Hi, I need you to design a four-wheeled lunar rover for our own mission team. We'll build two a year: one to drive in Earth trials, one to go on towards flight. It must cover 500 m on a charge at 3 km/h or more, climb 15° of loose soil with its payload, turn on the spot and also drive sideways. It should clear 200 mm stones under the belly and lift any one wheel 50 mm. On Earth a single wheel may end up carrying the whole rover, so take 330 N on one wheel.

Aim for 30 kg without payload, and stay within 850 mm wide, 1100 long and 750 high in driving stance. The payload is 5 kg and hangs under the belly on four M5 screws, 50 mm across by 100 along, with power and data beside them. Our supply is 25.2 V. I want at least 65 W from the solar cells with the sun 40° off overhead to one side. For pictures we need a stereo pair at least 80 mm apart plus a third camera, all 550 mm or more above the ground, able to look 150° to either side and 40° up and down.

The dust is fine and gets into everything, so keep it out of the drives. No rain. People walk beside it in trials, so a hand stop must halt it even if a power contact has welded. Vacuum and temperature qualification is a later job. We're a small prototype machine shop: we can't print metal, and at this number there'll be no moulds or press tools. The same two fitters build it and repair it in the field, so a leg or the battery has to come off without stripping the rover.

## Design

**What one wheel has to carry**

I start with the 330 N wheel, because it sizes the legs. Two milder cases follow. My mass estimate comes out at 34.3 kg, so with 5 kg of payload the rover weighs 39.3 × 9.81 = 386 N, or 96 N a wheel. On a 15° slope gravity pulls back 100 N. If loose soil drags at 15% of the load, that adds about 56 N. On a 220 mm wheel, 156 N shared by four is 4.3 N m each.

Skid steering would be simplest. Sliding four tyres sideways at a friction of 0.6 takes 0.6 × 386 × 0.385 = 89 N m about the middle. Wheels of 5 N m give 4 × 5 / 0.11 × 0.3 = 55 N m, and skid steering can't drive sideways anyway. So every wheel steers. Six wheels would spread the load, but each extra hub costs 0.37 kg in bearing, gear, motor and brake alone. Four it is, on a 600 mm track and a 770 mm wheelbase.

**Legs that lift**

Sprung arms would follow the ground but can't pick up a wheel on command. I use parallel double wishbones, 160 mm between pivots, and power the lower one. The housing stays upright through the stroke, so the lift torque is simply 330 × 0.16 = 53 N m with the arm level. A 42 mm gearmotor with its shaft on the pivot would give 15 N m. Through a 17-tooth pinion and an 85-tooth sector it gives 15 × 5 × 0.95 = 71 N m. The tooth force is about 1 kN at 53 N m, so a bronze bush in the bulkhead backs the pinion rather than leaving that to the motor's bearings.

A splined 42CrMo4 shaft carries the torque into the wishbone. Its root is 12.4 mm across, which gives 141 MPa in shear, and 285 at the lift's brief 107 N m, against about 430 at yield for tempered steel. The wheel rises 160 × (sin 11° + sin 12°) = 64 mm and drops 68 mm.

Before a wheel lifts, the body has to lean. Mast and head, 1.7 kg standing 355 mm ahead of the middle, draw the centre of mass 1.7 × 355 / 39.3 = 15 mm forward. With a front wheel up it would lie 15 × 600 / 976 = 9 mm outside the three wheels that carry. So that wheel's leg first pushes down 50 mm while the opposite one draws up 50. Both wheels stand 473 mm from the diagonal between the other two, and the centre of mass is about 280 mm up, so it moves 280 × 50 / 473 = 30 mm and ends about 20 mm inside. When the first leg is back at its middle, its wheel is 50 mm clear.

**One actuator, used eight times**

Hub and steering share the same output end: a sealed crossed-roller bearing and a size 14 strain-wave set in a 55 mm body. Steering at 60°/s suits 80:1. At the hub, 80:1 would need nearly 7000 rpm at full speed, so it gets 30:1 and a longer motor: 0.24 × 30 × 0.7 = 5 N m, and 87 rpm at the wheel for 2610 at the motor. Each hub also has a power-off brake.

The tyre's middle lies under the steering axis, so a vertical load doesn't tilt the steering bearing. The hub bearing sits only 7 mm from the tyre's mid-plane and sees 330 × 0.007 = 2.3 N m against its 41. Turning a standing wheel takes roughly 96 × 0.6 × 0.036 = 2.1 N m of the 5 available; under 330 N it takes 7.1, which only the brief peak of 8.5 covers. The wheel's cable drops through the hollow steering shaft from a slip ring, so it never winds up, and then lies in a groove in the wheel arm.

**Metal for the links, nylon for the shells**

With no metal printing, the links are milled from 6061: wishbones, wheel arms, steering housings and bulkheads. Hollow, faceted shapes would need moulds or days of milling, so wheels, noses, neck and head are laser-sintered PA12. The wheel's tyre wall is 1.5 mm under its tread grooves. Metal sleeves in its hub take the screw clamping, which nylon would creep under. Skins are 1.2 mm 5052 sheet, laser-cut and folded.

The body is two bulkheads on two longerons. Four posts at each end carry a nose plate, so every leg pivot is held on both sides. The lift gears run inside the bulkhead's rim under a cover with felt rings. Payload bars hang from the longerons, so the belly sheet doesn't carry the 5 kg.

**A deck that tips, and a head above it**

Eight cell fields of 10 W give 80 W square to the sun. Lying flat with the sun 40° off they give 80 × cos 40° = 61 W, which is short. Tipped 30° they give 79 W. The deck therefore turns on a lengthwise axle, driven by the same tooth size as the lifts. The panel weighs about 2.5 kg and its middle is less than 20 mm above the axle, so gravity asks for well under 1 N m; the drive is set to 8. The deck's corners are cut back for a raised, steered wheel arm. A bypass diode on each field keeps a shadow from the head from stopping the whole string.

Two bought hollow-shaft servos of 1.2 N m pan and tilt the head. Estimated at 0.7 kg and 30 mm off balance, it needs 0.2 N m. The three cameras share one aluminium bar, because a nylon face alone wouldn't hold a stereo pair in line. Their cable runs up through the pan servo's bore.

**Wiring and stopping**

Fifteen motors hang on five three-axis boards, one for each leg and one for panel and head. The stop button cuts a separate run rail that wakes the motor bridges and holds off nine brakes: four wheels, four lifts and the panel. If the motor relay welds, the bridges still sleep and the brakes still close.

**Building it and getting back in**

Actuators are built on the bench, then bolted into the legs and plugged in. Bulkheads get their gears and are joined by the longerons; boards and belly pan follow. Each leg slides onto its two splined shafts and plugs into a socket in the gear cover, and the nose plate closes the end. Flanks, deck, noses, wings and head come last. To remove a leg, the fitter takes off that end's wing, struts, nose and nose plate; at the front the mast comes off with the wing. The battery comes out sideways once both flanks are off, since its strap is screwed down on both sides.

**Check against the brief**

- Size: met, 744 × 990 × 678 mm. With wheels turned across and legs level it is 826 wide; with the head tilted it is about 734 high. With the legs pushed fully down as well it passes 750, but that isn't the driving stance.
- Mass, 30 kg: missed, estimated at 34.3 kg. Milled links are the price of not printing metal. Wishbones, wheel arms, steering housings and bulkheads weigh only about 7 kg together, so 4.3 kg won't come out of them alone; may it weigh 34.3 kg?
- 330 N on one wheel: met by the lift, 53 N m against 71; with the real weight and payload it is 62. Missed by the steering bearing if that wheel slides sideways, as shown below. The nylon tyre on a sharp stone is to be tested.
- Speed: met, 3.6 km/h. Slope: torque met, 4.3 N m of 5, as long as the soil drags at no more than about 20% of the load; drag and grip to be tested.
- 500 m: met on paper. Even at the main fuse's 25 A, 600 s uses 105 of 302 Wh.
- Belly clearance: met, 233 mm under the bulkheads, and 222 under the payload socket's cap. A fitted payload takes its own height from that, and beside each wheel the arm reaches down to 80 mm.
- Lifting a wheel 50 mm: travel met, 64 mm up and 68 down. The centre of mass can't lie on the safe side for all four wheels, so the legs first lean the body towards the opposite corner, which takes 50 mm each way. On level ground it then lies only about 20 mm from the diagonal between two wheels, so balance is to be tested.
- Turning on the spot and driving sideways: met, ±180° of steering.
- Payload: met, four M5 on 50 × 100 with a socket between them.
- Solar power: met only with cool cells, 69 W at their rated 25 °C. With the sun to one side the head's shadow takes one front field out of the 79 W; two shaded fields would fall short. Cells lose about 0.35% a degree, so above some 40 °C they give less than 65 W. The fields need a higher rating, set from their temperature in the sun.
- Supply: met, 25.2 V.
- Cameras: met, 90 mm apart, lenses at 639 mm or higher with the head level, ±170° and ±45°.
- Dust: seals, O-rings and felt are in place on wheels, steering, lifts and panel; to be tested. The head's servos and its pan and tilt bearings have no seals in the model yet and need them. Bare joints at the lids of the steering housings would let dust in to the slip rings, so each lid has a silicone gasket above and below its light ring. The test must show that two screws press them evenly.
- Hand stop: met by the circuit, to be proved on each rover. Steering and head have no brakes and can be turned by hand after a stop.
- Field repair: met for the battery. Missed for a leg, since one end has to be opened up, and at the front the mast comes off too. Pressed outer pins would tie the housing to its wishbones, so they slide, and a set screw in a groove holds each one. The harness still needs a plug at the steering housing, so that wheel and housing come off with that end closed; room for the plug has to be worked out.
- Two a year without moulds or press tools: met.

One more weak spot is side load. A push of 41 / 0.251 = 163 N at the foot of one tyre brings the steering bearing to its running limit. A wheel under 330 N that slides sideways at a friction of 0.6 pushes with 198 N, which is too much. The steering needs an output bearing rated for at least 50 N m, or 58 with the real weight and payload, and its fit in the housing has to be worked out.

The plug at the steering housing isn't in the model below yet. It holds up the release, and so do the steering bearing, the solar fields, the head's seals and your answer on weight. The control for leaning can follow, but lifting a wheel stays open until that is written and the balance tested.

design.py (build123d, millimetres) builds the pieces and their assembly, and ends with product, the parts list, where each made piece names the folder of its shop programs. Part 1 of 4:

FILE: design.py
"""Four-wheeled lunar rover: hub drives, full-turn steering, powered double wishbones, tilting solar deck, camera mast."""
import math
from collections import defaultdict, namedtuple

from build123d import *

# The nose points to -y. Leg pieces are drawn for a +x corner and end pieces for the front; the rest are turned half round.

# ---- Skeleton
TRACK, WHEELBASE = 600, 770
WHEEL_D, WHEEL_W = 220, 144
AXLE_Z, LEG_Y = WHEEL_D / 2, WHEELBASE / 2
WISHBONE, DROOP, PIVOT_PITCH = 160, 11, 50
INNER_X, LOWER_Z = 96, 296
UPPER_Z = LOWER_Z + PIVOT_PITCH
OUTER_X = INNER_X + WISHBONE * math.cos(math.radians(DROOP))
OUTER_Z = LOWER_Z - WISHBONE * math.sin(math.radians(DROOP))
PANEL_Z, MAST_Y, TILT_Y, TILT_Z = 430, -368, -353, 632
LIFT_DOWN, LIFT_UP, STEER_RANGE, PANEL_RANGE, PAN_RANGE, TILT_RANGE = 27, 23, 180, 30, 170, 45
LIFT_OVERRUN, OVERRUN = 0.5, 1  # degrees from the end of a range to the metal stop
SPOT_TURN = round(math.degrees(math.atan2(WHEELBASE, TRACK)))

# ---- Fits and threads
SLIP, RUN, TIGHT, SEAT, END_PLAY, PRINT_GAP, SQUEEZE = 0.04, 0.06, 0.03, 0.01, 0.1, 0.3, 0.2
LEAD_IN = 0.5
PITCH = {2.5: 0.45, 3: 0.5, 4: 0.7, 5: 0.8, 8: 1.25}
CLEAR = {2.5: 2.9, 3: 3.4, 4: 4.5, 5: 5.5}
CAP_HEAD = {2.5: 4.5, 3: 5.5, 4: 7, 5: 8.5}
SINK = 2.24  # ISO 10642 head across, in diameters
INSERT_L = 5
KEY_W, KEY_TOP, KEY_SEAT, KEY_R, SHAFT_D = 4, 7.8, 3.5, 0.5, 12  # DIN 6885 keys 4 x 4, two opposite at each end of a panel axle
SHAFT_MODULE, SHAFT_TEETH, SHAFT_MINOR, SHAFT_BORE = 0.8, 18, 13, (5, 60)  # involute spline of the pivot shafts, and their lightening hole
CLINCH_HOLE = 4.2  # self-clinching nut M3

# ---- Wheel: the axle is z, the dished side +z
CROWN_R, SHOULDER_R, TYRE_WALL, GROOVE_DEPTH = 125, 42, 1.5, 4.6
TREADS, RIBS, RIB_GAP, RIB_DEPTH = 8, 12, 1.3, 1.8
BAND_NARROW, BAND_WIDE, BAND_GROOVE, BAND_BEVEL, BAND_STEP = 18.5, 25.5, 3, 3.5, (11.25, 15)  # half widths; the zigzag steps between two angles
POCKET = [(23, 15, 18), (40, 37, 17.5), (57, 56, 16.5), (75, 76, 14.5), (92, 98, 12)]  # slants on the shoulder at foot and top, half width at the foot
BLOCK, POCKET_BEVEL, BLOCK_BEVEL = [(29, 43, 15), (50, 58, 14.5), (74, 76, 13.5), (112, 112, 11)], 6, -8
COMB_ROWS, COMB_PITCH, COMB_AF, COMB_TOP = (4, 3, 4, 3, 2, 1), 7.2, 5.5, 17
RIM_R, DISH_R, DISH_Z, FLUTE_R, FLUTE_W = 68, 36, 38, 53, 15
SLEEVE_R, HUB_WALL, HUB_ROOM_R, WEB_T = 28.5, 8, 24, 7
CLAMP_PLATE_D, CLAMP_PLATE_T, HUB_CAP_D, HUB_RING_D = 46, 2, 68, 34
HUB_THREAD, HUB_THREAD_L, SPANNER_PCD, LIMITER_D = 8, 10, 18, 7

# ---- Actuators of wheels and steering: z runs from the output face to the back
DRIVE_D, DRIVE_SPIGOT_D, DRIVE_SPIGOT_L, MOUNT_PCD, TIE_ANGLE = 55, 36, 2, 44, 22.5
FLANGE_D, FLANGE_T, FLANGE_PCD, PILOT_D, PILOT_L, HEAD_SINK = 46, 8, 34, 14, 3, 4.2
CROSS_L, CROSS_INNER_L, CROSS_RACE_D, CROSS_RECESS_D, CROSS_SINK, OUTER_PCD, INNER_PCD = 16.5, 15, 35, 42, 6.5, 49, 23  # size 14 crossed-roller output bearing
MAIN_BEARING, ROTOR_BEARING, TILT_BEARING = (25, 37, 7), (12, 21, 5), (15, 24, 5)  # 6805, 6801, 6802
CUP_PCD, CUP_BORE, CUP_BOSS_T, CUP_D = 17, 11, 2.4, 35.6  # size 14 strain-wave set
CUP_Z, CASE_Z = FLANGE_T + CROSS_INNER_L, FLANGE_T + CROSS_L
SPLINE_Z, SPLINE_D, SPLINE_PILOT_D, SPLINE_T = CUP_Z + 17.5, 50, 38, 6
WAVE_Z, FRONT_Z, STATOR_Z, STEER_RATIO, HUB_RATIO = 40, 50, 56, 80, 30
STATOR_D, STATOR_L, HUB_STATOR_L, ROTOR_D, ROTOR_SEAT_D, ROTOR_BORE, READER_D = 38, 16, 22, 21, 15, 9, 22
BRAKE_L, BRAKE_BORE, BRAKE_PCD, BRAKE_SEAT_Z = 12, 22, 29, 8
REAR_Z, HUB_REAR_Z = STATOR_Z + STATOR_L + 1, STATOR_Z + HUB_STATOR_L + BRAKE_L + 2  # where the end cap starts
LID_Z, TIE_SEAT_Z, READER_Z, END_CAP_L, SPRING_ROOM = 2, 6.5, 8, 10, 1.5  # from there
WAVES, WAVE_FREE = 3, 2.4  # the wave spring behind the floating bearing
CREEP_RING, CREEP_GROOVE = (20.5, 1), (22.6, 1.8, 3.2)  # O-ring round the floating bearing, and its groove's floor and walls
SHAFT_WAY = HUB_THREAD - PITCH[HUB_THREAD]  # the tap drill goes right through the output shaft
SHAFT_LIP, SHAFT_SLEEVE_OVER = (4, 2), 0.5  # the sealing lip in a steering shaft's sleeve with its lead-in, and the sleeve's oversize
DRIVE_L, HUB_DRIVE_L = REAR_Z + END_CAP_L, HUB_REAR_Z + END_CAP_L
DOWEL_D, DOWEL_L, DOWEL_IN, BARREL_HOLE, BARREL_HOLES = 3, 10, 5, 6, (22.5, 45, 67.5)  # lightening holes lie between the tie screws
LEAD_R, LEAD_HOLE, TUBE_D, TUBE_WALL, TUBE_Z, TUBE_SLOT, ROTOR_WALL = 14.5, 4.5, 8, 0.8, 15, (2, 11), 6  # a hub's rotor shaft keeps that wall at its nose
DRIVE_SOCKET, PLUG_BODY, UPRIGHT_SOCKETS, LYING_SOCKETS = (4.5, 10, 5), 4, (15, 42), [(-6, -6), (5, -6)]  # steering: radius and angle each way from the leads; hub: up and across from the axle

# ---- Steering housing and wheel arm, about the steering axis
HOUSING_W, HOUSING_R, HOUSING_Z, HOUSING_TOP, LIP_X, LIP_Z, LIP_R = 60, 10, 243, 360, 19, 236, 4
STEER_Z = 235  # the arm passes under the housing's lip for a full turn
DECKING_Z, DECKING_T = STEER_Z + DRIVE_L, 5
LUG_X, LUG_R, LUG_SLOT, GUSSET_Z = OUTER_X - TRACK / 2, 11, 22, 336
SLOT_TOP, ENTRY_Z, ENTRY_W, ENTRY_BUSH = 341, 329, 11, (14, 3, 4)  # the harness comes in between the ears, over the upper pin; its bush's flange, that flange's height, and its shank
LAMP_W, BOARD_T, RING_T, RING_BORE, CAP_T, CAP_SCREW, GASKET_T = 57, 1.6, 3, 50, 3, 23.5, 0.5
SENSOR_D, SENSOR_T, EAR_T, SLIP_RING_L, SLIP_RING_CUP, LAMP_BORE, HARNESS_D = 24, 3, 2.5, 34, 6, 27, 7.5
ARM_W, ARM_IN, ARM_T, BEAM_T, ARM_EDGE = 60, 79, 15, 12, 3
ARM_KNEES = [(-47, STEER_Z), (-ARM_IN - ARM_T, 204), (-ARM_IN, 193), (-39, STEER_Z - BEAM_T)]
WINDOW_W, WINDOW_Z, WINDOW_X, ARM_WEB, ARM_CAP_D, ARM_CAP_T, ARM_CAP_RIM = 20, 148, -58, 7, 54, 3.5, 1.8
PRY_GAP, CAP_RING, CAP_GROOVE = 0.8, (52, 1), (52.4, -2.4, -1)  # the cap's O-ring, and its groove's floor and walls
DUCT_Y, DUCT_W, DUCT_DEPTH, DUCT_DISC, DUCT_ANGLE = 14.5, 4, 6, 25, 150
SEAL_W, SEAL_L, SEAL_Z, SEAL_PROUD = 6, 10, AXLE_Z + 14, 0.7  # a seal is bedded in silicone in the groove's lower end, and the hub drive's back squeezes it
WHEEL_HUB_Z = HUB_DRIVE_L - ARM_IN

# ---- Wishbones and lift
BONE_W, RAIL_W, EYE_R, BOW_R, BONE_T, BONE_EDGE = 70, 14, 13, 900, 21, 4
BRIDGE, BRIDGE_Z, BRIDGE_WINDOW, RAIL_GROOVE = (60, 124), 12.5, (36, 24), (26, 134, 9)
PIN_D, PIVOT_BUSH, PANEL_BUSH = 8, (8, 10, 15, 7), (12, 14, 20, 9)  # bore, outside, flange, length
FLANGE, WASHER_T, WASHER_D, SHIM_D = 1, 1, 21, 18  # steel washers lie between splined or keyed hubs and the bushes' flanges
THRUST = WASHER_T + END_PLAY + FLANGE  # from a hub's face to the plate
LUG_W = BONE_W - 2 * (RAIL_W + FLANGE + END_PLAY)
MODULE, PINION_TEETH, SECTOR_TEETH, SECTOR_CUT, GEAR_W, BACKLASH = 1.25, 17, 85, 17, 12, 0.1
CENTRES = MODULE * (PINION_TEETH + SECTOR_TEETH) / 2
SECTOR_HUB_R, HUB_L, AXLE_KEY_L, MESH_ANGLE, JOURNAL_L, SHAFT_GRIP = 11, 4, 10, 5, 8, 16  # a lift pinion stands MESH_ANGLE above its sector's pivot
Gearmotor = namedtuple("Gearmotor", "d pilot pcd screw shaft hub_d hub_l key_w key_l key_top key_seat")  # with its pinion's hub and DIN 6885 key
LIFT_MOTOR, PANEL_MOTOR = Gearmotor(42, 25, 35, 4, 10, 18, 12, 3, 22, 6.4, 3.2), Gearmotor(32, 16, 26, 3, 8, 17, 8, 2, 18, 5, 2.8)
MOTOR_L, MOTOR_PILOT_L = 122, 2
MOTOR_AT = [(s * (INNER_X - CENTRES * math.cos(math.radians(MESH_ANGLE))), LOWER_Z + CENTRES * math.sin(math.radians(MESH_ANGLE))) for s in (-1, 1)] + [(0, PANEL_Z - CENTRES)]
MOTORS = list(zip(MOTOR_AT, (LIFT_MOTOR, LIFT_MOTOR, PANEL_MOTOR)))
ANGLE_SENSOR_D, SENSOR_HUB_D, TAB_R = 25, 19, 17

# ---- Body: half outlines as (x, z); the y values are distances from the middle
PLATE_T, SPIGOT_L, SPIGOT_W, RIM_W, NOSE_PLATE_T, SKIN_T, SKIN_R = 8, 12, 7, 3, 6, 1.2, 2
GEAR_Y = LEG_Y - BONE_W / 2 - HUB_L - GEAR_W
PLATE_Y = GEAR_Y - THRUST
TUB_Y = PLATE_Y - PLATE_T
RIM_Y = LEG_Y - BONE_W / 2 - 1.5
NOSE_PLATE_Y = LEG_Y + BONE_W / 2 + THRUST
TUB = [(28, 417), (116, 292), (116, 278), (48, 234)]
LAP = 13
RIDGE_LAP, RIDGE_SEAM, RIDGE_SCREW_X = 22, 12, 16  # the flanks lap over a fixed ridge, so that they come off sideways
BULKHEAD = [(55, 450), (62, 420), (122, 352), (122, 283), (50, 233)]
POCKETS = [([(42, 414), (60, 414), (88, 382), (62, 378)], 4), ([(55, 272), (82, 272), (82, 318), (55, 350)], 6), ([(8, 404), (8, 386), (26, 372), (42, 372), (24, 404)], 6),
           ([(14, 327), (50, 327), (50, 344), (14, 344)], 6), ([(14, 267), (50, 267), (50, 278), (14, 278)], 6)]  # with their depths
CABLE_SLOT, POST_D, POST_PILOT, POSTS = (20, 260, 346), 14, (8, 2), [(40, 354), (24, 258)]
COVER_T, LEDGE, COVER_SCREWS, FELT = 2, 1.5, [(42, 424), (96, 323), (80, 261)], (28, 1.4)  # the gear cover lies in a rebate of the bulkhead's rim
COVER_Y = RIM_Y - COVER_T
SOCKET_D, SOCKET_PITCH, SOCKET_Z, SOCKET_BACK, PLUG_L = 16, 0.75, (270, 292, 314, 336), 13, 30  # M16 harness sockets
PAYLOAD_X, PAYLOAD_Y, PAYLOAD_BAR_T, PAYLOAD_EAR_T = 25, 50, 10, 8  # four M5 on 50 x 100 under the belly
LONGERON_X, LONGERON_W, LONGERON_H, TRAY_Z, TRAY_T, TRAY_W, TRAY_L = 48, 10, 14, 264, 2, 118, 378
SEAM_SCREWS = (-220, 0, 220)
NOSE = [(72, 374), (122, 352), (122, 288), (52, 243)]
NOSE_FRONT = [(42, 362), (97, 349), (97, 290), (41, 252)]
NOSE_PANEL = [(40, 357), (91, 345), (91, 293), (38, 258)]
NOSE_FIELD = [(34, 348), (56, 343), (56, 290), (32, 272)]
NOSE_Y, NOSE_FRONT_Y, NOSE_TIP_Y, SHELL, COVER_SCREW_X = 428, 447, 455, 2.5, 36
BLEND, EDGE_R = 6, 3  # between the noses' facets, and along the edges of struts and neck
PYLON, PYLON_Y = [(54, 450), (79, 368)], 407
NICHE, NICHE_BACK, NICHE_Y = [(51, 437), (68, 380)], [(36, 437), (42, 406)], 389
STRUT_SIDE = [(75, 390), (104, 387), (222, 419), (226, 450), (262, 450), (246, 414), (124, 367), (92, 376), (79, 376)]
STRUT_PLAN = [(70, -402), (124, -402), (265, -364), (265, -336), (124, -368), (70, -368)]
STRUT_FOOT, STRUT_TOP, STRUT_SEAT = (85, -LEG_Y, 376), (243, -355), 5

# ---- Deck: one arch for wings, panel and cells
DECK_R, DECK_TOP, DECK_W, DECK_L, DECK_T = 3700, 451, 620, 644, 1
DECK_CORNER = (22, 28)  # cut back for a raised and steered wheel arm
WING_T, WING_Y, WING_CORNER_Y, WING_TIP_Y, WING_HOLE = 4, 324, 343, 428, 18
WING_SCREW_X, WING_SCREW_Y = 45, (339, 362)
PANEL_R = DECK_R - 3
FIELD_W, FIELD_L, FIELD_GAP, FIELD_T, CELLS, CELL_SEAM = 284, 138, 8, 1.2, (12, 4), (0.8, 0.3)
DIODE, DIODE_Y = (4.5, 32, 1.1), 20  # each field's bypass diode, laminated with its tabs, lies in the middle gap, so far from the field's middle
STRINGER_X, STRINGER = 250, (20, 10, 1.5, 0.5)  # box tube with its corner radius
RIB_T, RIB_Y, RIB_L, RIB_DEPTH_DECK, RIB_HUB_R, RIB_SCREWS = 10, 311, 560, 10, 11, (-STRINGER_X, -70, 70, STRINGER_X)
AXLE_BORE, AXLE_COLLAR, JUNCTION, JUNCTION_HOLE, LINER = 5, 16, (0, 262), 6, 0.5
BASE_AT, BASE_SIZE, BASE_WINDOW, BASE_SCREW_X = (0, -373), (72, 56, 3), (48, 38), 30
BUTTONS, BUTTON_D, MUSHROOM, PATCH = [(-15, -378), (16, -379), (16, -363)], 10, (22, 12), (-2, -357)  # stop, main switch, service socket

# ---- Mast and head
COLLAR_H, COLLAR_PROUD, LENS_BEVEL = 8, 1, 1.5
COLUMN, COLUMN_R, NECK_Z, SLEEVE_D, POST_FLANGE_D, POST_PCD, POST_BORE = (52, 62), 13, 452, 43.6, 42, 34, 20
PAN_BEARING_Z, POST_TOP, SLEEVE_TOP, SLEEVE_SCREW_Z = 463, 486, 497, 491
SPACER_L, BORE_CLIP, POST_FLANGE_T, POST_SHOULDER_D, SLEEVE_LIP_D, PAN_LUG = 6, (39, 33, 1.5), 5, 27, 35, 3  # DIN 472 for a 37 bore: groove, inside, thickness
PAN_SPAN = 2 * MAIN_BEARING[2] + SPACER_L
SERVO_D, SERVO_L, HORN_D, HORN_L, HORN_PCD, SERVO_BORE, SERVO_SCREW_R = 34, 24, 20, 2, 15, 10, 12.5
SERVO_CABLE, CAMERA_CABLE, PAN_LEAD_Y, LEAD_SLOT = 3, 3.5, -10.5, (5, 11)  # the tilt servo's lead slides along a slot of this width and depth
SERVO_TOP = POST_TOP + HORN_L + SERVO_L
EAR_X = 75
YOKE = [(0, 558), (22, 559), (EAR_X, 598), (EAR_X, 668), (102, 656), (109, 598), (26, 490), (0, 490)]
YOKE_WINDOW = [(28, 510), (28, 544), (85, 589), (93, 589)]
YOKE_SIDE = [(-390, 485), (-398, 546), (-380, 598), (-409, 672), (-322, 672), (-324, 610), (-337, 502), (-337, 485)]
EAR_SWEEP, CHANNEL_D, CHANNEL = 8, 7, [(6, 538), (80, 594), (94, 606), (94, 622)]
HEAD_X = EAR_X - HORN_L
HEAD = [(52, 678), (HEAD_X, 668), (HEAD_X, 617), (45, 606)]
HEAD_BACK = [(42, 678), (54, 668), (54, 624), (38, 616)]
BROW, CHIN, WAIST_Y, BACK_Y, FACE_Y, HEAD_SEAM_Z = (-411, 678), (-383, 606), -324, -255, -381, 667
VISOR = [(44, 673), (69, 661), (69, 620), (44, 610)]
LENS_D, LENSES, FACE_T, FACE_SCREWS = 32, [(-45, 639), (0, 642), (45, 639)], 3, [(24, 660), (24, 620)]
BAR_Y, BAR_T, CAMERA, CAMERA_SCREW, CHEEK_T = -357, 4, (34, 34, 26), 13.5, 4
C_MOUNT, MOUNT_D, MOUNT_L, LENS_THREAD_L = 25.4, 29, 4.3, 4  # each lens seats on its camera's C-mount ring, which stands through the bar
LID_SCREWS = [(44, -312), (36, -268)]
HEAD_LUG, LUG_TOP, LUG_SCREW, LUG_WAY, LUG_BORE, LUG_SINK, SADDLE_T = (28, 28, 9.5), 13, (9, -6), (5, 2), 7, 4.8, 5  # the head drops over two lugs on the tilt axis

# ---- Electrics
BATTERY, CRADLE_T, PAD_T, PAD_FITTED, STRAP_W = (76, 132, 68), 3, 3, 2, 70
BOARD, BOARD_HOLE_Y, STACK_Y, LOW_GAP, HIGH_GAP, STANDOFF_THREAD = (120, 100), 43, 138, 15, 25, 7.2
STRAP_SCREW_Y, RESISTOR, RESISTOR_Y, CUT_OUT, CUT_OUT_Y, TAB_END = 22, (16, 21, 5), 300, (10, 18, 5), 264, 5.5  # resistor and thermal fuse lie on a longeron's side, by the rear bulkhead
MOTOR_SOCKETS, SUPPLY_SOCKET = (11, -9, -29), 30  # motor board, along its +x edge
ROTOR_SOCKETS, ANGLE_SOCKETS = (30, 16, 2), (-11, -21, -31)  # -x edge
OUTPUT_SOCKETS, BUS_SOCKETS = (-7.5, 0, 7.5), (-8, 8)  # -y edge, +y edge
OUTLETS = [(1, 22), (1, 7), (1, -8), (-1, 13), (-1, 29)]  # power board: side and y of each motor board's outlet
BATTERY_SOCKET, CHARGER_SOCKET, LOGIC_SOCKET = -28, -10, -28  # along its -x, -x and +x edges
LINK_SOCKET, DUMP_SOCKET, SWITCH_SOCKET, PAYLOAD_SOCKET = -24, 32, 4, -12  # along its -y, -y, +y and +y edges


# ---------------------------------------------------------------- sketches and features that recur
UP, DOWN = (Align.CENTER, Align.CENTER, Align.MIN), (Align.CENTER, Align.CENTER, Align.MAX)


def polar(r, angle):
    return r * math.cos(math.radians(angle)), r * math.sin(math.radians(angle))


def both(half):
    """A whole outline from its +x half."""
    return [*half, *((-x, *rest) for x, *rest in reversed(half) if x)]


def pairs(half):
    return [(s * x, z) for x, z in half for s in (-1, 1)]


def across(y):
    """The plane at y with the product's x and z as its axes; it faces forward."""
    return Plane.XZ.offset(-y)


def inset(points, by):
    """A convex outline with each side moved inward."""
    ring, out = [Vector(p) for p in points], []
    middle = sum(ring, Vector()) / len(ring)
    for a, b, c in zip(ring[-1:] + ring, ring, ring[1:] + ring[:1]):
        normals = [Vector(-d.Y, d.X).normalized() for d in (b - a, c - b)]
        m, n = [v if v.dot(middle - b) > 0 else -v for v in normals]
        p = b + (m + n) * (by / (1 + m.dot(n)))
        out.append((p.X, p.Y))
    return out


def outline(points, plane=Plane.XY, radius=0):
    """A polygon; a third number rounds that corner, and radius rounds the others."""
    flat = [p[:2] for p in points]
    if sum(a[0] * b[1] - a[1] * b[0] for a, b in zip(flat, flat[1:] + flat[:1])) < 0:
        flat.reverse()
    with BuildSketch(plane) as sketch:
        Polygon(*flat, align=None)
        for p in points:
            if r := p[2] if len(p) > 2 else radius:
                fillet(sketch.vertices().sort_by_distance((p[0], p[1], 0))[0], r)
    return sketch.sketch


def section(*corners):
    """Half the section of a turned piece from (diameter, z); a third number chamfers that corner."""
    ring, points = [Vector(c[0] / 2, c[1]) for c in corners], []
    for k, (corner, p) in enumerate(zip(corners, ring)):
        sides = (ring[k - 1], ring[(k + 1) % len(ring)])
        points += [p + (q - p).normalized() * corner[2] for q in sides] if len(corner) > 2 else [p]
    return outline([(p.X, p.Y) for p in points], Plane.XZ)


def drilled(d, depth):
    Cylinder(d / 2, depth, align=DOWN, mode=Mode.SUBTRACT)


def tapped(m, depth):
    """A blind thread with its core hole three pitches deeper."""
    drilled(m, depth)
    drilled(m - PITCH[m], depth + 3 * PITCH[m])


def lead_in(d, size=LEAD_IN):
    """The chamfer at the mouth of a bore."""
    with Locations((0, 0, 0.1)):
        Cone(d / 2 - 0.1, d / 2 + size + 0.1, size + 0.2, align=DOWN, mode=Mode.SUBTRACT)


def countersunk(m, depth):
    with Locations((0, 0, 0.1)):
        drilled(CLEAR[m], depth + 0.1)
        Cone(m / 2, SINK * m / 2 + 0.1, (SINK - 1) * m / 2 + 0.1, align=DOWN, mode=Mode.SUBTRACT)


def keyway(start, end, wide, length):
    """Reaches from start to end along x, and both ways along z."""
    with BuildPart() as way:
        with BuildSketch(), Locations(((start + end) / 2, 0)):
            RectangleRounded(end - start, wide, KEY_R)
        extrude(amount=length, both=True)
    return way.part


def keyed_bore(length):
    """A 12 H7 bore along z, both ways, with a keyway toward +x and one toward -x."""
    Cylinder(SHAFT_D / 2, 2 * length, mode=Mode.SUBTRACT)
    add(keyway(-KEY_TOP, KEY_TOP, KEY_W, length), mode=Mode.SUBTRACT)


def spline_room():
    """The section of a pivot shaft's broached bore, with a tooth's room on +x."""
    with BuildSketch() as room:
        add(teeth(SHAFT_TEETH, SHAFT_MODULE, 0, END_PLAY))
        Circle(SHAFT_MINOR / 2)
    return room.sketch


def splined_bore(length):
    """Along z, both ways."""
    add(Solid.extrude(spline_room().face().translate((0, 0, -length)), (0, 0, 2 * length)), mode=Mode.SUBTRACT)


def key_seat(z, length, wide=KEY_W, floor=KEY_SEAT):
    with BuildSketch(Plane.YZ.offset(floor)) as seat:
        with Locations((0, z)):
            SlotOverall(length, wide, rotation=90)
    return seat.sketch


def key_seats(z, length):
    for turn in (0, 180):
        extrude(key_seat(z, length).rotate(Axis.Z, turn), 2 * KEY_W, mode=Mode.SUBTRACT)


def facing(origin, way):
    """A place whose z points along way."""
    return Plane(origin, z_dir=way).location


def on_arch(x, y, radius=DECK_R):
    """A place on the deck's arch, square to it."""
    angle = math.degrees(math.asin(x / DECK_R))
    return Pos(0, y, DECK_TOP - DECK_R) * Rot(0, angle, 0) * Pos(0, 0, radius)


def arch(inner, outer, x0, x1, y, spans=2):
    """The band between two radii of the deck's arch; with more spans its curves are splines through so many points."""
    spots = [[on_arch(x0 + (x1 - x0) * k / spans, 0, r).position for k in range(spans + 1)] for r in (inner, outer)]
    low, high = [[(p.X, p.Z) for p in row] for row in spots]
    curve = ThreePointArc if spans == 2 else Spline
    with BuildSketch(across(y)) as band:
        with BuildLine():
            curve(*low)
            Line(low[-1], high[-1])
            curve(*high[::-1])
            Line(high[0], low[0])
        make_face()
    return band.sketch


def above_wing():
    return arch(DECK_R - WING_T, DECK_R + 30, -DECK_W / 2, DECK_W / 2, -LEG_Y)


# ---------------------------------------------------------------- wheel
SHOULDER_Z = WHEEL_W / 2 - SHOULDER_R
SHOULDER_ANGLE = math.degrees(math.asin(SHOULDER_Z / (CROWN_R - SHOULDER_R)))
SHOULDER_X = AXLE_Z - CROWN_R + polar(CROWN_R - SHOULDER_R, SHOULDER_ANGLE)[0]


def tyre(depth):
    """The tyre's section, that far under the tread, closed toward the axle."""
    def shoulder(angle, side):
        x, z = polar(SHOULDER_R - depth, angle)
        return SHOULDER_X + x, side * (SHOULDER_Z + z)

    top = WHEEL_W / 2 - depth
    with BuildSketch(Plane.XZ) as sketch:
        with BuildLine():
            ThreePointArc(shoulder(SHOULDER_ANGLE, -1), (AXLE_Z - depth, 0), shoulder(SHOULDER_ANGLE, 1))
            for side in (-1, 1):
                ThreePointArc(shoulder(SHOULDER_ANGLE, side), shoulder(55, side), shoulder(90, side))
            Polyline(shoulder(90, 1), (0, top), (0, -top), shoulder(90, -1))
        make_face()
    return sketch.sketch


def shoulder_plane(angle, side, slant=45):
    """Faces out of the shoulder; y runs toward the crown."""
    x, z = polar(1, slant)
    return Plane(Rot(0, 0, angle) * Plane((SHOULDER_X, 0, side * SHOULDER_Z), x_dir=(0, -side, 0), z_dir=(x, 0, side * z)).location)


def faceted(sections):
    """A solid of flat faces through sections of four corners."""
    sides = [[a[k - 1], a[k], b[k], b[k - 1]] for a, b in zip(sections, sections[1:]) for k in range(4)]
    return Solid(Shell([Face(Wire.make_polygon(corners)) for corners in (sections[0], sections[-1], *sides)])).fix()


def make_zigzag(side):
    """One pitch of the groove beside the ribbed band; its outer wall is bevelled."""
    half, (near, far) = 180 / TREADS, BAND_STEP
    knots = [(near / 3, BAND_NARROW), (near, BAND_NARROW), (far, BAND_WIDE), (half + 0.3, BAND_WIDE)]
    profile, cuts = [(-GROOVE_DEPTH, 0), (-GROOVE_DEPTH - 0.3, BAND_GROOVE), (1, BAND_GROOVE + 1.5 * BAND_BEVEL), (1, 0)], []
    for angle, z in [(-a, z) for a, z in knots[::-1]] + knots:
        x, y = polar(AXLE_Z - CROWN_R + math.sqrt(CROWN_R ** 2 - z ** 2), angle)
        cuts.append([Vector(x + out, y, side * (z + aside)) for out, aside in profile])
    return faceted(cuts)


def shoulder_bar(stations, bevel, low, high, side):
    """A bar with flat, bevelled flanks that lies across the shoulder, from low under its face to high above."""
    flank = []
    for slant_low, slant_high, half in stations:
        (x0, z0), (x1, z1) = polar(SHOULDER_R - low, slant_low), polar(SHOULDER_R + high, slant_high)
        foot, top = Vector(x0, half, z0), Vector(x1, half + bevel, z1)
        if flank:
            normal = (flank[-1][1] - flank[-1][0]).cross(foot - flank[-1][0])
            top -= Vector(0, normal.dot(top - foot) / normal.Y, 0)
        flank.append((foot, top))
    return faceted([[Vector(SHOULDER_X + p.X, s * p.Y, side * (SHOULDER_Z + p.Z)) for p, s in ((foot, -1), (foot, 1), (top, 1), (top, -1))] for foot, top in flank])


def make_block_groove(side):
    """The bevelled U round a shoulder block."""
    with BuildPart() as groove:
        add(shoulder_bar(POCKET, POCKET_BEVEL, GROOVE_DEPTH, 2, side))
        add(shoulder_bar(BLOCK, BLOCK_BEVEL, 10, 4, side), mode=Mode.SUBTRACT)
    return groove.part


def make_cross_grooves():
    """One pitch of the grooves that leave the ribs of the band."""
    (near, far), pitch = BAND_STEP, 360 / TREADS
    with BuildPart() as grooves:
        for angle in ((k + 0.5) * pitch / RIBS - pitch / 2 for k in range(RIBS)):
            reach = BAND_NARROW + (BAND_WIDE - BAND_NARROW) * min(max((abs(angle) - near) / (far - near), 0), 1) + BAND_GROOVE / 2
            slot = outline([(90, -reach), (120, -reach), (120, reach), (90, reach)], Plane.XZ) - tyre(RIB_DEPTH)
            revolve(slot.rotate(Axis.Z, angle - RIB_GAP / 2), Axis.Z, RIB_GAP)
    return grooves.part


def make_wheel():
    half, side_z, hub_top, wall = 180 / TREADS, WHEEL_W / 2, WHEEL_HUB_Z + HUB_WALL, SLEEVE_R + 2
    bore = [(0, -side_z - 1), (SLEEVE_R, -side_z - 1), (SLEEVE_R, WHEEL_HUB_Z), ((PILOT_D + PRINT_GAP) / 2, WHEEL_HUB_Z), ((PILOT_D + PRINT_GAP) / 2, hub_top),
            (HUB_ROOM_R, hub_top), (HUB_ROOM_R, DISH_Z), (DISH_R, DISH_Z), (RIM_R, side_z), (0, side_z + 1)]
    room = [(wall, WEB_T - side_z), (AXLE_Z, WEB_T - side_z), (AXLE_Z, side_z), (RIM_R + SHELL, side_z), (FLUTE_R + TYRE_WALL, DISH_Z - SHELL), (wall, DISH_Z - SHELL)]
    body = (tyre(0) - outline(bore, Plane.XZ)) - (tyre(GROOVE_DEPTH + TYRE_WALL) & outline(room, Plane.XZ))
    flute = outline([(DISH_R - 2, DISH_Z), (FLUTE_R, DISH_Z), (RIM_R, side_z), (DISH_R - 2, side_z)], Plane.XZ)
    cells = [((k - (n - 1) / 2) * COMB_PITCH, COMB_TOP - row * polar(COMB_PITCH, 60)[1]) for row, n in enumerate(COMB_ROWS) for k in range(n)]
    tread = [make_zigzag(-1), make_zigzag(1)], [make_block_groove(-1), make_block_groove(1)], make_cross_grooves()
    between = [half + 2 * half * k for k in range(TREADS)]
    with BuildPart() as wheel:
        revolve(body, Axis.Z)
        with Locations((0, 0, hub_top)), PolarLocations(FLANGE_PCD / 2, 6):
            drilled(LIMITER_D, HUB_WALL)
        extrude([flute.rotate(Axis.Z, angle).face() for angle in between], FLUTE_W / 2, both=True, mode=Mode.SUBTRACT)
        with BuildSketch(Plane.XY.offset(-side_z)), PolarLocations(0, TREADS):  # pockets leave slanting spokes on the inner side
            add(outline([polar(36, -13), polar(36, 13), polar(54, 0)], radius=1.5))
            add(outline([polar(37, half), polar(54, half - 13), polar(54, half + 13)], radius=1.5))
        extrude(amount=WEB_T - TYRE_WALL, mode=Mode.SUBTRACT)
        with BuildSketch(*(shoulder_plane(angle, side).offset(28) for angle in between for side in (-1, 1))):
            with Locations(*cells):
                RegularPolygon(COMB_AF / 2, 6, major_radius=False, rotation=30)
        extrude(amount=20, mode=Mode.SUBTRACT)
        for grooves in tread:
            with PolarLocations(0, TREADS):
                add(grooves, mode=Mode.SUBTRACT)
    return wheel.part


def make_clamp_plate():
    with BuildPart() as plate:
        with BuildSketch():
            Circle(CLAMP_PLATE_D / 2)
            Circle(PILOT_D / 2, mode=Mode.SUBTRACT)
            with PolarLocations(FLANGE_PCD / 2, 6):
                Circle(CLEAR[4] / 2, mode=Mode.SUBTRACT)
        extrude(amount=CLAMP_PLATE_T)
    return plate.part


HUB_CAP_STEM = DISH_Z - WHEEL_HUB_Z - PILOT_L + HUB_THREAD_L - 2 * PITCH[HUB_THREAD]


def make_hub_cap():
    """Its M8 stem closes the output shaft's bore against dust; a pin spanner turns it."""
    with BuildPart() as cap:
        revolve(section((0, -HUB_CAP_STEM), (HUB_THREAD, -HUB_CAP_STEM, 0.8), (HUB_THREAD, 0), (HUB_CAP_D, 0), (HUB_CAP_D, 1.5), (HUB_RING_D + 4, 3.5), (HUB_RING_D, 7), (0, 7)), Axis.Z)
        with Locations((0, 0, 7)):
            drilled(HUB_RING_D - 8, 2.5)
            with PolarLocations(SPANNER_PCD / 2, 2):
                drilled(3, 5)
                with Locations((0, 0, -5)):
                    Cone(0, 1.5, 0.9, align=DOWN, mode=Mode.SUBTRACT)
    return cap.part


# ---------------------------------------------------------------- actuator
def make_output_housing():
    """Joins the output bearing's outer ring to the circular spline."""
    outside, pilot = DRIVE_D - RUN, CROSS_RECESS_D - SLIP
    with BuildPart() as housing:
        revolve(section((SPLINE_PILOT_D, CUP_Z + 0.2), (pilot, CUP_Z + 0.2, 0.3), (pilot, CASE_Z), (outside, CASE_Z, 0.5), (outside, SPLINE_Z, 0.5), (SPLINE_PILOT_D, SPLINE_Z, 0.3)), Axis.Z)
        with Locations((0, 0, SPLINE_Z)), PolarLocations(MOUNT_PCD / 2, 4, TIE_ANGLE):
            tapped(3, 8)
        with Locations(Pos(0, 0, CASE_Z) * Rot(180, 0, 0)), PolarLocations(OUTER_PCD / 2, 8):
            tapped(3, 7)
    return housing.part


def make_output_shaft():
    """A flange on the output bearing's inner ring; its stub centres that ring and the flexspline, and takes the cable tube against a shoulder."""
    stub, top, bore = CUP_BORE - SLIP, CUP_Z + 2, SHAFT_WAY
    with BuildPart() as shaft:
        revolve(section((bore, -PILOT_L), (PILOT_D - SLIP, -PILOT_L, 0.5), (PILOT_D - SLIP, 0), (FLANGE_D, 0, 0.3), (FLANGE_D, FLANGE_T, 0.3), (stub, FLANGE_T), (stub, top, 0.3),
                        (TUBE_D, top, 0.3), (TUBE_D, TUBE_Z), (bore, TUBE_Z)), Axis.Z)
        with Locations(facing((0, 0, -PILOT_L), (0, 0, -1))):
            drilled(HUB_THREAD, HUB_THREAD_L)
        with Locations((0, 0, FLANGE_T)), PolarLocations(FLANGE_PCD / 2, 6):
            drilled(4, FLANGE_T)
        with Locations(Rot(180, 0, 0)), PolarLocations(INNER_PCD / 2, 6, 30):
            drilled(CLEAR[4], FLANGE_T)
            drilled(7.5, HEAD_SINK)
    return shaft.part


def make_motor_housing(rear=REAR_Z):
    outside, skirt, face, seat, top = DRIVE_D - RUN, SPLINE_Z + 0.2, SPLINE_Z + SPLINE_T, ROTOR_BEARING[1], rear + LID_Z
    with BuildPart() as housing:
        revolve(section((SPLINE_D, skirt, 0.3), (outside, skirt, 0.3), (outside, top, 0.5), (STATOR_D, top, 0.3), (STATOR_D, STATOR_Z), (STATOR_D - 3, STATOR_Z), (STATOR_D - 3, STATOR_Z - 1),
                        (seat, STATOR_Z - 1, 0.3), (seat, FRONT_Z), (seat - 3, FRONT_Z), (seat - 3, FRONT_Z - 1.5), (SPLINE_PILOT_D, FRONT_Z - 1.5), (SPLINE_PILOT_D, face), (SPLINE_D, face)), Axis.Z)
        with Locations((0, 0, top)):
            with PolarLocations(MOUNT_PCD / 2, 4, TIE_ANGLE):
                drilled(CLEAR[3], top - face)
            for angle in BARREL_HOLES:
                with PolarLocations((DRIVE_D + STATOR_D) / 4, 4, TIE_ANGLE + angle):
                    drilled(BARREL_HOLE, top - FRONT_Z)
    return housing.part


def make_hub_motor_housing():
    return make_motor_housing(HUB_REAR_Z)


def make_end_cap():
    """z = 0 is its inner face. The rear bearing floats in it against a wave spring, and an O-ring keeps it from creeping."""
    groove, low, high = CREEP_GROOVE
    outside, seat, floor, top = DRIVE_D - RUN, ROTOR_BEARING[1], ROTOR_BEARING[2] + SPRING_ROOM, END_CAP_L + DRIVE_SPIGOT_L
    with BuildPart() as cap:
        revolve(section((seat, 0, 0.3), (STATOR_D - SLIP, 0, 0.3), (STATOR_D - SLIP, LID_Z), (outside, LID_Z, 0.5), (outside, END_CAP_L, 0.5), (DRIVE_SPIGOT_D - SLIP, END_CAP_L),
                        (DRIVE_SPIGOT_D - SLIP, top, 0.3), (READER_D, top, 0.3), (READER_D, READER_Z), (seat - 3, READER_Z), (seat - 3, floor), (seat, floor),
                        (seat, high), (groove, high), (groove, low), (seat, low)), Axis.Z)
        with Locations((0, 0, END_CAP_L)):
            with PolarLocations(MOUNT_PCD / 2, 4, TIE_ANGLE):
                drilled(CLEAR[3], END_CAP_L - LID_Z)
                drilled(6, END_CAP_L - TIE_SEAT_Z)
            with PolarLocations(MOUNT_PCD / 2, 4, 45):
                drilled(4, END_CAP_L - LID_Z)
            with Locations((MOUNT_PCD / 2, 0)):
                drilled(DOWEL_D - 2 * SEAT, END_CAP_L - LID_Z)
        with Locations((0, 0, top)):
            with Locations((LEAD_R, 0)):
                drilled(LEAD_HOLE, top)
            with PolarLocations(BRAKE_PCD / 2, 2, 90):
                drilled(CLEAR[2.5], top)
                drilled(5, top - BRAKE_SEAT_Z)
    return cap.part


ROTOR_NOSE = WAVE_Z - 3


def make_rotor_shaft(rear=REAR_Z, wall=0):
    journal, nose, tail, shoulder = ROTOR_BEARING[0] + SEAT, ROTOR_NOSE, rear + READER_Z - 0.5, FRONT_Z + ROTOR_BEARING[2]
    bore = [(ROTOR_BORE, nose + wall), (0, nose + wall - 0.3 * ROTOR_BORE), (0, nose)] if wall else [(ROTOR_BORE, nose)]
    with BuildPart() as shaft:
        revolve(section(*bore, (journal, nose, 0.3), (journal, WAVE_Z - 1.1), (11.5, WAVE_Z - 1.1), (11.5, WAVE_Z), (journal, WAVE_Z), (journal, shoulder),
                        (ROTOR_SEAT_D - SLIP, shoulder, 0.3), (ROTOR_SEAT_D - SLIP, rear, 0.3), (journal, rear), (journal, tail, 0.3), (ROTOR_BORE, tail)), Axis.Z)
    return shaft.part


def make_hub_rotor_shaft():
    """Its bore is blind, so that grease stays in the gear and dust out of it."""
    return make_rotor_shaft(HUB_REAR_Z, ROTOR_WALL)


TUBE_L = DRIVE_L + DECKING_T + SENSOR_T + SLIP_RING_CUP - 0.5 - TUBE_Z


def make_cable_tube():
    """The slot in its upper end turns the encoder's hub and the slip ring's rotor, which both lift off."""
    wide, long = TUBE_SLOT
    with BuildPart() as tube:
        Cylinder((TUBE_D - SLIP) / 2, TUBE_L, align=UP)
        Cylinder(TUBE_D / 2 - TUBE_WALL, TUBE_L, align=UP, mode=Mode.SUBTRACT)
        extrude(key_seat(TUBE_L, 2 * long, wide, 0), TUBE_D, mode=Mode.SUBTRACT)
    return tube.part


# ---------------------------------------------------------------- steering housing and wheel arm
def housing_plan(z=0, wide=HOUSING_W):
    with BuildSketch(Plane.XY.offset(z)) as plan:
        RectangleRounded(wide, wide, HOUSING_R - (HOUSING_W - wide) / 2)
    return plan.sketch


def lug_side():
    wall, upper = -HOUSING_W / 2, OUTER_Z + PIVOT_PITCH
    nose, low = LUG_X - LUG_R, OUTER_Z - LUG_R - 2
    return outline([(wall + 1, HOUSING_TOP), (wall, HOUSING_TOP), (nose, GUSSET_Z, LUG_R), (nose, upper - LUG_R, LUG_R), (nose + 10, upper - 19, 7), (nose + 10, OUTER_Z + 19, 7),
                    (nose, OUTER_Z + LUG_R, LUG_R), (nose, low, LUG_R), (wall, low, 7), (wall, low - 8), (wall + 1, low - 8)], Plane.XZ)


def lug_slot():
    """The lug is two ears below its gusset."""
    with BuildSketch(Plane.YZ.offset(-HOUSING_W / 2)) as slot:
        with Locations((0, SLOT_TOP)):
            RectangleRounded(LUG_SLOT, SLOT_TOP - HOUSING_Z + 10, 6, align=(Align.CENTER, Align.MAX))
    return slot.sketch


def make_steering_housing():
    wall = HOUSING_W / 2
    with BuildPart() as housing:
        extrude(housing_plan(LIP_Z), HOUSING_TOP - LIP_Z)
        extrude(outline([(-wall, LIP_Z), (LIP_X, LIP_Z), (LIP_X, HOUSING_Z, LIP_R), (-wall, HOUSING_Z)], Plane.XZ), wall, both=True, mode=Mode.SUBTRACT)
        extrude(lug_side(), LUG_W / 2, both=True)
        extrude(lug_slot(), -wall, mode=Mode.SUBTRACT)
        with Locations(*(facing((LUG_X, s * LUG_W / 2, z), (0, s, 0)) for z in (OUTER_Z, OUTER_Z + PIVOT_PITCH) for s in (-1, 1))):
            drilled(PIVOT_BUSH[1], LUG_W / 2)
            lead_in(PIVOT_BUSH[1])
        revolve(section((0, LIP_Z), (DRIVE_D + 2 * LEAD_IN, LIP_Z), (DRIVE_D + 2 * LEAD_IN, HOUSING_Z), (DRIVE_D, HOUSING_Z + LEAD_IN), (DRIVE_D, DECKING_Z), (0, DECKING_Z)), Axis.Z, mode=Mode.SUBTRACT)
        with Locations((0, 0, HOUSING_TOP)):
            drilled(DRIVE_D, HOUSING_TOP - DECKING_Z - DECKING_T)
            drilled(DRIVE_SPIGOT_D, HOUSING_TOP - DECKING_Z)
            with Locations((CAP_SCREW, CAP_SCREW), (-CAP_SCREW, -CAP_SCREW)):
                tapped(3, 10)
        extrude(housing_plan(HOUSING_TOP, LAMP_W), -BOARD_T, mode=Mode.SUBTRACT)
        with Locations((0, 0, DECKING_Z + DECKING_T)):
            with PolarLocations(MOUNT_PCD / 2, 4, 45):
                drilled(CLEAR[4], DECKING_T)
            with PolarLocations(MOUNT_PCD / 2, 2, 90):
                drilled(3, DECKING_T)
            with Locations((MOUNT_PCD / 2, 0)):
                drilled(DOWEL_D + 0.1, DECKING_T)
        with Locations(facing((-2 * wall, 0, ENTRY_Z), (-1, 0, 0))):  # the harness comes in under the gusset
            drilled(ENTRY_W, wall + 6)
    return housing.part


def make_light_ring(thick=RING_T):
    """The gaskets above and below it have the same outline."""
    with BuildPart() as ring:
        extrude(housing_plan(), thick)
        with Locations((0, 0, thick)):
            drilled(RING_BORE, thick)
            with Locations((CAP_SCREW, CAP_SCREW), (-CAP_SCREW, -CAP_SCREW)):
                drilled(CLEAR[3], thick)
    return ring.part


def make_housing_cap():
    with BuildPart() as cap:
        extrude(housing_plan(), CAP_T)
        with Locations((CAP_SCREW, CAP_SCREW, CAP_T), (-CAP_SCREW, -CAP_SCREW, CAP_T)):
            countersunk(3, CAP_T)
    return cap.part


def arm_side():
    top, knee, inner_knee, under = ARM_KNEES
    tip, foot = ARM_W / 2 + 6, AXLE_Z - ARM_W / 2 - 6
    return outline([(tip, STEER_Z), (*top, 14), (*knee, 14), (knee[0], foot), (-ARM_IN, foot), (*inner_knee, 10), (*under, 10), (tip, under[1])], Plane.XZ, 4)


def duct_path():
    """The middle of the disc cutter that leaves the cable groove in the arm's inner face."""
    stand_off, (_, _, knee, under) = DUCT_DISC / 2 - DUCT_DEPTH, ARM_KNEES
    corners = inset([(0, under[1]), under, knee, (-ARM_IN, AXLE_Z), (0, AXLE_Z)], stand_off)
    return [(polar(DUCT_Y / polar(1, DUCT_ANGLE)[1], DUCT_ANGLE)[0], corners[0][1]), corners[1], corners[2], (corners[2][0], AXLE_Z + 6)]


def seal_path():
    """The disc cutter's middle where it widens the groove for the seal."""
    return [(duct_path()[-1][0], z) for z in (SEAL_Z + SEAL_L, SEAL_Z)]


def make_wheel_arm():
    under, back, r = STEER_Z - BEAM_T, -ARM_IN - ARM_T, ARM_W / 2
    with BuildPart() as arm:
        extrude(arm_side(), r, both=True)
        fillet(arm.edges().group_by(Axis.Y)[0] + arm.edges().group_by(Axis.Y)[-1], ARM_EDGE)
        with BuildSketch(Plane.XY.offset(under)):  # round end under the housing
            Rectangle(ARM_W, 2 * ARM_W, align=(Align.MIN, Align.CENTER))
            Circle(r, mode=Mode.SUBTRACT)
        extrude(amount=BEAM_T, mode=Mode.SUBTRACT)
        with BuildSketch(Plane.YZ.offset(back)):  # round end at the hub, and the window above it
            with Locations((0, AXLE_Z)):
                Rectangle(2 * ARM_W, ARM_W, align=(Align.CENTER, Align.MAX))
                Circle(r, mode=Mode.SUBTRACT)
            with Locations((0, WINDOW_Z)):
                RectangleRounded(WINDOW_W, ARM_KNEES[2][1] - WINDOW_Z, 5, align=(Align.CENTER, Align.MIN))
        extrude(amount=ARM_T + 3, mode=Mode.SUBTRACT)
        with BuildSketch(Plane.XY.offset(STEER_Z)):
            with Locations((WINDOW_X, 0)):
                RectangleRounded(ARM_W, WINDOW_W, 7, align=(Align.MAX, Align.CENTER))
        extrude(amount=ARM_KNEES[2][1] - 6 - STEER_Z, mode=Mode.SUBTRACT)
        with Locations(Plane((back, 0, AXLE_Z), x_dir=(0, 0, 1), z_dir=(-1, 0, 0))):
            drilled(ARM_CAP_D, ARM_T - ARM_WEB)
            lead_in(ARM_CAP_D)
            drilled(DRIVE_SPIGOT_D, ARM_T)
            with PolarLocations(MOUNT_PCD / 2, 4):
                drilled(CLEAR[4], ARM_T)
            with Locations(polar(MOUNT_PCD / 2, -45)):
                drilled(DOWEL_D + 0.1, ARM_T)
        with Locations((0, 0, STEER_Z)):
            drilled(PILOT_D, BEAM_T)
            lead_in(PILOT_D)
        with Locations(Plane((0, 0, under), x_dir=(1, 0, 0), z_dir=(0, 0, -1))), PolarLocations(FLANGE_PCD / 2, 6):
            drilled(CLEAR[4], BEAM_T)
            drilled(8, HEAD_SINK)
        for path, wide in ((seal_path(), SEAL_W), (duct_path(), DUCT_W)):
            with BuildSketch(across(DUCT_Y)):
                for a, b in zip(path, path[1:]):
                    SlotCenterPoint(((a[0] + b[0]) / 2, (a[1] + b[1]) / 2), b, DUCT_DISC)
            extrude(amount=wide / 2, both=True, mode=Mode.SUBTRACT)
        start = duct_path()[0][0]
        with BuildSketch(Plane.XY.offset(under)):
            SlotCenterPoint((start / 2, DUCT_Y / 2), (start, DUCT_Y), DUCT_W + 1)
        extrude(amount=DUCT_DEPTH + 1, mode=Mode.SUBTRACT)
    return arm.part

def make_arm_cap():
    """An O-ring holds it, and its rim stands off the arm so that a blade gets under."""
    plug, (floor, low, high), rim = ARM_CAP_D - RUN, CAP_GROOVE, ARM_CAP_D + 4
    with BuildPart() as cap:
        revolve(section((0, -ARM_CAP_T), (plug, -ARM_CAP_T, 0.4), (plug, low), (floor, low), (floor, high), (plug, high), (plug, 0), (rim - 2.2, 0), (rim - 2.2, PRY_GAP), (rim, PRY_GAP),
                        (rim, ARM_CAP_RIM, 0.4), (0, ARM_CAP_RIM)), Axis.Z)
    return cap.part


# ---------------------------------------------------------------- wishbones and lift gears
def wishbone_side():
    """A bowed bar, tangent to the tops of both eyes."""
    half = WISHBONE / 2
    centre = Vector(half, -math.sqrt((BOW_R - EYE_R) ** 2 - half ** 2))
    top = -centre.normalized() * EYE_R
    reach, belly = BOW_R - EYE_R, BOW_R - BONE_T
    turn = math.degrees(math.acos((reach ** 2 + EYE_R ** 2 - belly ** 2) / (2 * reach * EYE_R)))
    low = (centre.normalized() * EYE_R).rotate(Axis.Z, turn)
    other = lambda p: Vector(WISHBONE - p.X, p.Y)
    with BuildSketch(Plane.XZ) as side:
        with BuildLine():
            ThreePointArc(top, centre + (0, BOW_R), other(top))
            ThreePointArc(other(top), (WISHBONE + EYE_R, 0), other(low))
            ThreePointArc(other(low), centre + (0, belly), low)
            ThreePointArc(low, (-EYE_R, 0), top)
        make_face()
        fillet(side.vertices().group_by(Axis.Y)[0], 14)
    return side.sketch


PIN_LOCK = facing((WISHBONE, (BONE_W - RAIL_W) / 2, -EYE_R), (0, 0, -1))  # a set screw in the outer pin's groove keeps it from walking
PIN_GROOVE = 6.4, 4.4  # the groove's floor and width


def make_wishbone():
    gap, (start, end), (long, wide), (first, last, groove) = BONE_W - 2 * RAIL_W, BRIDGE, BRIDGE_WINDOW, RAIL_GROOVE
    with BuildPart() as bone:
        extrude(wishbone_side(), BONE_W / 2, both=True)
        fillet(bone.edges().group_by(Axis.Y)[0] + bone.edges().group_by(Axis.Y)[-1], BONE_EDGE)
        with BuildSketch():
            with Locations((start - 60, 0), (end + 60, 0)):
                RectangleRounded(120, gap, 18)
        extrude(amount=2 * EYE_R, both=True, mode=Mode.SUBTRACT)
        middle = (start + end) / 2
        window = [(middle + x, y) for x, y in both([(long / 4, wide / 2), (long / 2, 0), (long / 4, -wide / 2)])]
        extrude(outline(window, radius=4.5), 2 * EYE_R, both=True, mode=Mode.SUBTRACT)
        with BuildSketch(Plane.XY.offset(BRIDGE_Z)):  # hollow from below, for lightness and for the harness
            with Locations((WISHBONE / 2, 0)):
                Rectangle(WISHBONE, gap)
            with Locations(*(((first + last) / 2, s * (BONE_W / 2 - RAIL_W / 2 - 0.5)) for s in (-1, 1))):
                SlotOverall(last - first, groove - 1)
        extrude(amount=-2 * EYE_R, mode=Mode.SUBTRACT)
        with Locations(Plane.XZ), Locations(Rot(0, 0, DROOP - MESH_ANGLE)):
            splined_bore(BONE_W)
        for x, d in ((0, SHAFT_MINOR + 1), (WISHBONE, PIN_D)):
            with Locations(*(facing((x, s * BONE_W / 2, 0), (0, s, 0)) for s in (-1, 1))):
                lead_in(d - 1, 2 * LEAD_IN)
        with Locations(facing((WISHBONE, -BONE_W / 2, 0), (0, -1, 0))):
            drilled(PIN_D + SLIP, BONE_W)
        with Locations(PIN_LOCK):
            drilled(4, EYE_R)
    return bone.part


def make_outer_pin():
    """Slides out of both rails once its set screw is loose, so that the housing comes off its wishbones."""
    (floor, wide), middle = PIN_GROOVE, BONE_W - RAIL_W / 2
    low, high = middle - wide / 2, middle + wide / 2
    with BuildPart() as pin:
        revolve(section((0, 0), (PIN_D, 0, 0.8), (PIN_D, low), (floor, low), (floor, high), (PIN_D, high), (PIN_D, BONE_W, 0.8), (0, BONE_W)), Axis.Z)
    return pin.part


PIVOT_L, SHAFT_TIP_D = GEAR_W + HUB_L + BONE_W, SHAFT_MODULE * (SHAFT_TEETH + 2)


def make_pivot_blank():
    """z runs from the gear's face toward the nose; the waist lies between the wishbone's rails."""
    journal, near, far = PIN_D - RUN, GEAR_W + HUB_L + SHAFT_GRIP, PIVOT_L - SHAFT_GRIP
    with BuildPart() as blank:
        revolve(section((0, -JOURNAL_L), (journal, -JOURNAL_L, 0.5), (journal, 0), (SHAFT_TIP_D, 0, 1), (SHAFT_TIP_D, near), (SHAFT_D, near), (SHAFT_D, far), (SHAFT_TIP_D, far),
                        (SHAFT_TIP_D, PIVOT_L, 1), (journal, PIVOT_L), (journal, PIVOT_L + JOURNAL_L, 0.5), (0, PIVOT_L + JOURNAL_L)), Axis.Z)
        with Locations((0, 0, PIVOT_L + JOURNAL_L)):
            drilled(*SHAFT_BORE)
    return blank.part


def make_pivot_shaft():
    with BuildPart() as shaft:
        add(make_pivot_blank())
        extrude(teeth(SHAFT_TEETH, SHAFT_MODULE, RUN, END_PLAY), 2 * PIVOT_L, both=True, mode=Mode.INTERSECT)
    return shaft.part


def teeth(count, module=MODULE, backlash=BACKLASH, longer=0):
    """An involute spur gear of 20 degrees with a tooth on +x."""
    pitch = module * count / 2
    base, tip, root = pitch * math.cos(math.radians(20)), pitch + module + longer, pitch - 1.25 * module
    involute = lambda r: math.degrees(math.tan(a := math.acos(min(base / r, 1))) - a)
    half = lambda r: 90 / count - math.degrees(backlash / 2 / pitch) + involute(pitch) - involute(r)
    start = max(base, root)
    radii = [start + (tip - start) * f for f in (0, 0.15, 0.4, 0.7, 1)]
    with BuildSketch() as gear:
        with BuildLine():
            for k in range(count):
                angle = 360 * k / count
                for side in (-1, 1):
                    Spline(*(polar(r, angle + side * half(r)) for r in radii))
                    if root < base:
                        Line(polar(root, angle + side * half(base)), polar(base, angle + side * half(base)))
                ThreePointArc(polar(tip, angle - half(tip)), polar(tip, angle), polar(tip, angle + half(tip)))
                ThreePointArc(polar(root, angle + half(start)), polar(root, angle + 180 / count), polar(root, angle + 360 / count - half(start)))
        make_face()
    return gear.sketch


SECTOR_TIP_R, SECTOR_SPAN = MODULE * (SECTOR_TEETH / 2 + 1), 180 * SECTOR_CUT / SECTOR_TEETH
HEEL_R = SECTOR_TIP_R - 4 * MODULE
FLANK_ANGLE = SECTOR_SPAN + math.degrees(math.acos(SECTOR_HUB_R / HEEL_R))


def make_sector_blank():
    """Its hub reaches through the gear cover's felt ring."""
    tip, span = SECTOR_TIP_R, SECTOR_SPAN
    with BuildPart() as blank:
        with BuildSketch():
            with BuildLine():
                ThreePointArc(polar(tip, -span), (tip, 0), polar(tip, span))
                ThreePointArc(polar(SECTOR_HUB_R, FLANK_ANGLE), (-SECTOR_HUB_R, 0), polar(SECTOR_HUB_R, -FLANK_ANGLE))
                for side in (-1, 1):
                    Polyline(polar(tip, side * span), polar(HEEL_R, side * span), polar(SECTOR_HUB_R, side * FLANK_ANGLE))
            make_face()
        extrude(amount=GEAR_W)
        Cylinder(SECTOR_HUB_R, GEAR_W + HUB_L, align=UP)
        extrude(outline([(16, -8), polar(46, -26), (46, 0), polar(46, 26), (16, 8)], radius=4.5), GEAR_W, mode=Mode.SUBTRACT)
    return blank.part


def make_sector(bore=splined_bore):
    with BuildPart() as sector:
        add(make_sector_blank())
        extrude(teeth(SECTOR_TEETH), GEAR_W + HUB_L, mode=Mode.INTERSECT)
        bore(GEAR_W + HUB_L)
    return sector.part


def make_panel_sector():
    return make_sector(keyed_bore)


def pinion_lock(motor):
    return facing((0, motor.hub_d / 2, GEAR_W + motor.hub_l / 2), (0, 1, 0))


def make_pinion(motor=LIFT_MOTOR):
    long = GEAR_W + motor.hub_l
    with BuildPart() as pinion:
        extrude(teeth(PINION_TEETH), GEAR_W)
        revolve(section((0, GEAR_W), (motor.hub_d, GEAR_W), (motor.hub_d, long, 0.5), (0, long)), Axis.Z)
        with Locations((0, 0, long)):
            drilled(motor.shaft, long)
        add(keyway(0, motor.key_top, motor.key_w, long), mode=Mode.SUBTRACT)
        with Locations(pinion_lock(motor)):
            drilled(4, motor.hub_d / 2)
    return pinion.part


def make_panel_pinion():
    return make_pinion(PANEL_MOTOR)


def make_pinion_bush(motor=LIFT_MOTOR):
    """Takes the tooth force off the gearmotor's own bearings."""
    outside, long = motor.pilot - SLIP, PLATE_T - MOTOR_PILOT_L
    with BuildPart() as bush:
        revolve(section((motor.shaft, 0), (outside, 0, 0.3), (outside, long, 0.3), (motor.shaft, long, 0.3)), Axis.Z)
    return bush.part


def make_panel_pinion_bush():
    return make_pinion_bush(PANEL_MOTOR)


# ---------------------------------------------------------------- body
PIVOTS = pairs([(INNER_X, LOWER_Z), (INNER_X, UPPER_Z)])
LONGERON_Z = TRAY_Z - LONGERON_H / 2


def skin_screws(sides):
    """Places on the middle of those sides of the tub (0: flank, 2: bilge), at its front end; z points outward."""
    places = []
    for k in sides:
        (x0, z0), (x1, z1) = TUB[k], TUB[k + 1]
        for s in (-1, 1):
            places.append(facing((s * (x0 + x1) / 2, SPIGOT_L / 2 - TUB_Y, (z0 + z1) / 2), (s * (z0 - z1), 0, x1 - x0)))
    return places


FLANK_WAY = (Vector(TUB[1]) - Vector(TUB[0])).normalized()


def on_flank(down, under=0):
    """The point so far down the +x flank, and so far under its face."""
    p = Vector(TUB[0]) + FLANK_WAY * down + Vector(FLANK_WAY.Y, -FLANK_WAY.X) * under
    return p.X, p.Y


def seam_screws():
    """Where the +x flank laps over the belly pan."""
    return [facing((TUB[1][0], y, TUB[1][1] - LAP / 2), (1, 0, 0)) for y in SEAM_SCREWS]


def ridge_seam_screws():
    x, z = on_flank(RIDGE_SEAM)
    return [facing((x, y, z), (-FLANK_WAY.Y, 0, FLANK_WAY.X)) for y in SEAM_SCREWS]


def ridge_screws():
    return [Pos(s * RIDGE_SCREW_X, SPIGOT_L / 2 - TUB_Y, TUB[0][1]) for s in (-1, 1)]


def twice(places):
    """These places, and the same turned half round."""
    return [Rot(0, 0, turn) * at for turn in (0, 180) for at in places]


def bulkhead_pockets():
    return [(outline([(s * x, z) for x, z in corners], across(-TUB_Y), 4.5), depth) for corners, depth in POCKETS for s in (-1, 1)]


def stop_face(pivot, middle, side, *from_heel):
    """Corners of a stop that a sector's flank lies on when its middle points that way; side 1 is its counterclockwise flank."""
    heel, hub = (Vector(pivot) + Vector(polar(r, middle + side * angle)) for r, angle in ((HEEL_R, SECTOR_SPAN), (SECTOR_HUB_R, FLANK_ANGLE)))
    return [(p.X, p.Y, 1.5) for p in (heel + (hub - heel).normalized() * s for s in from_heel)]
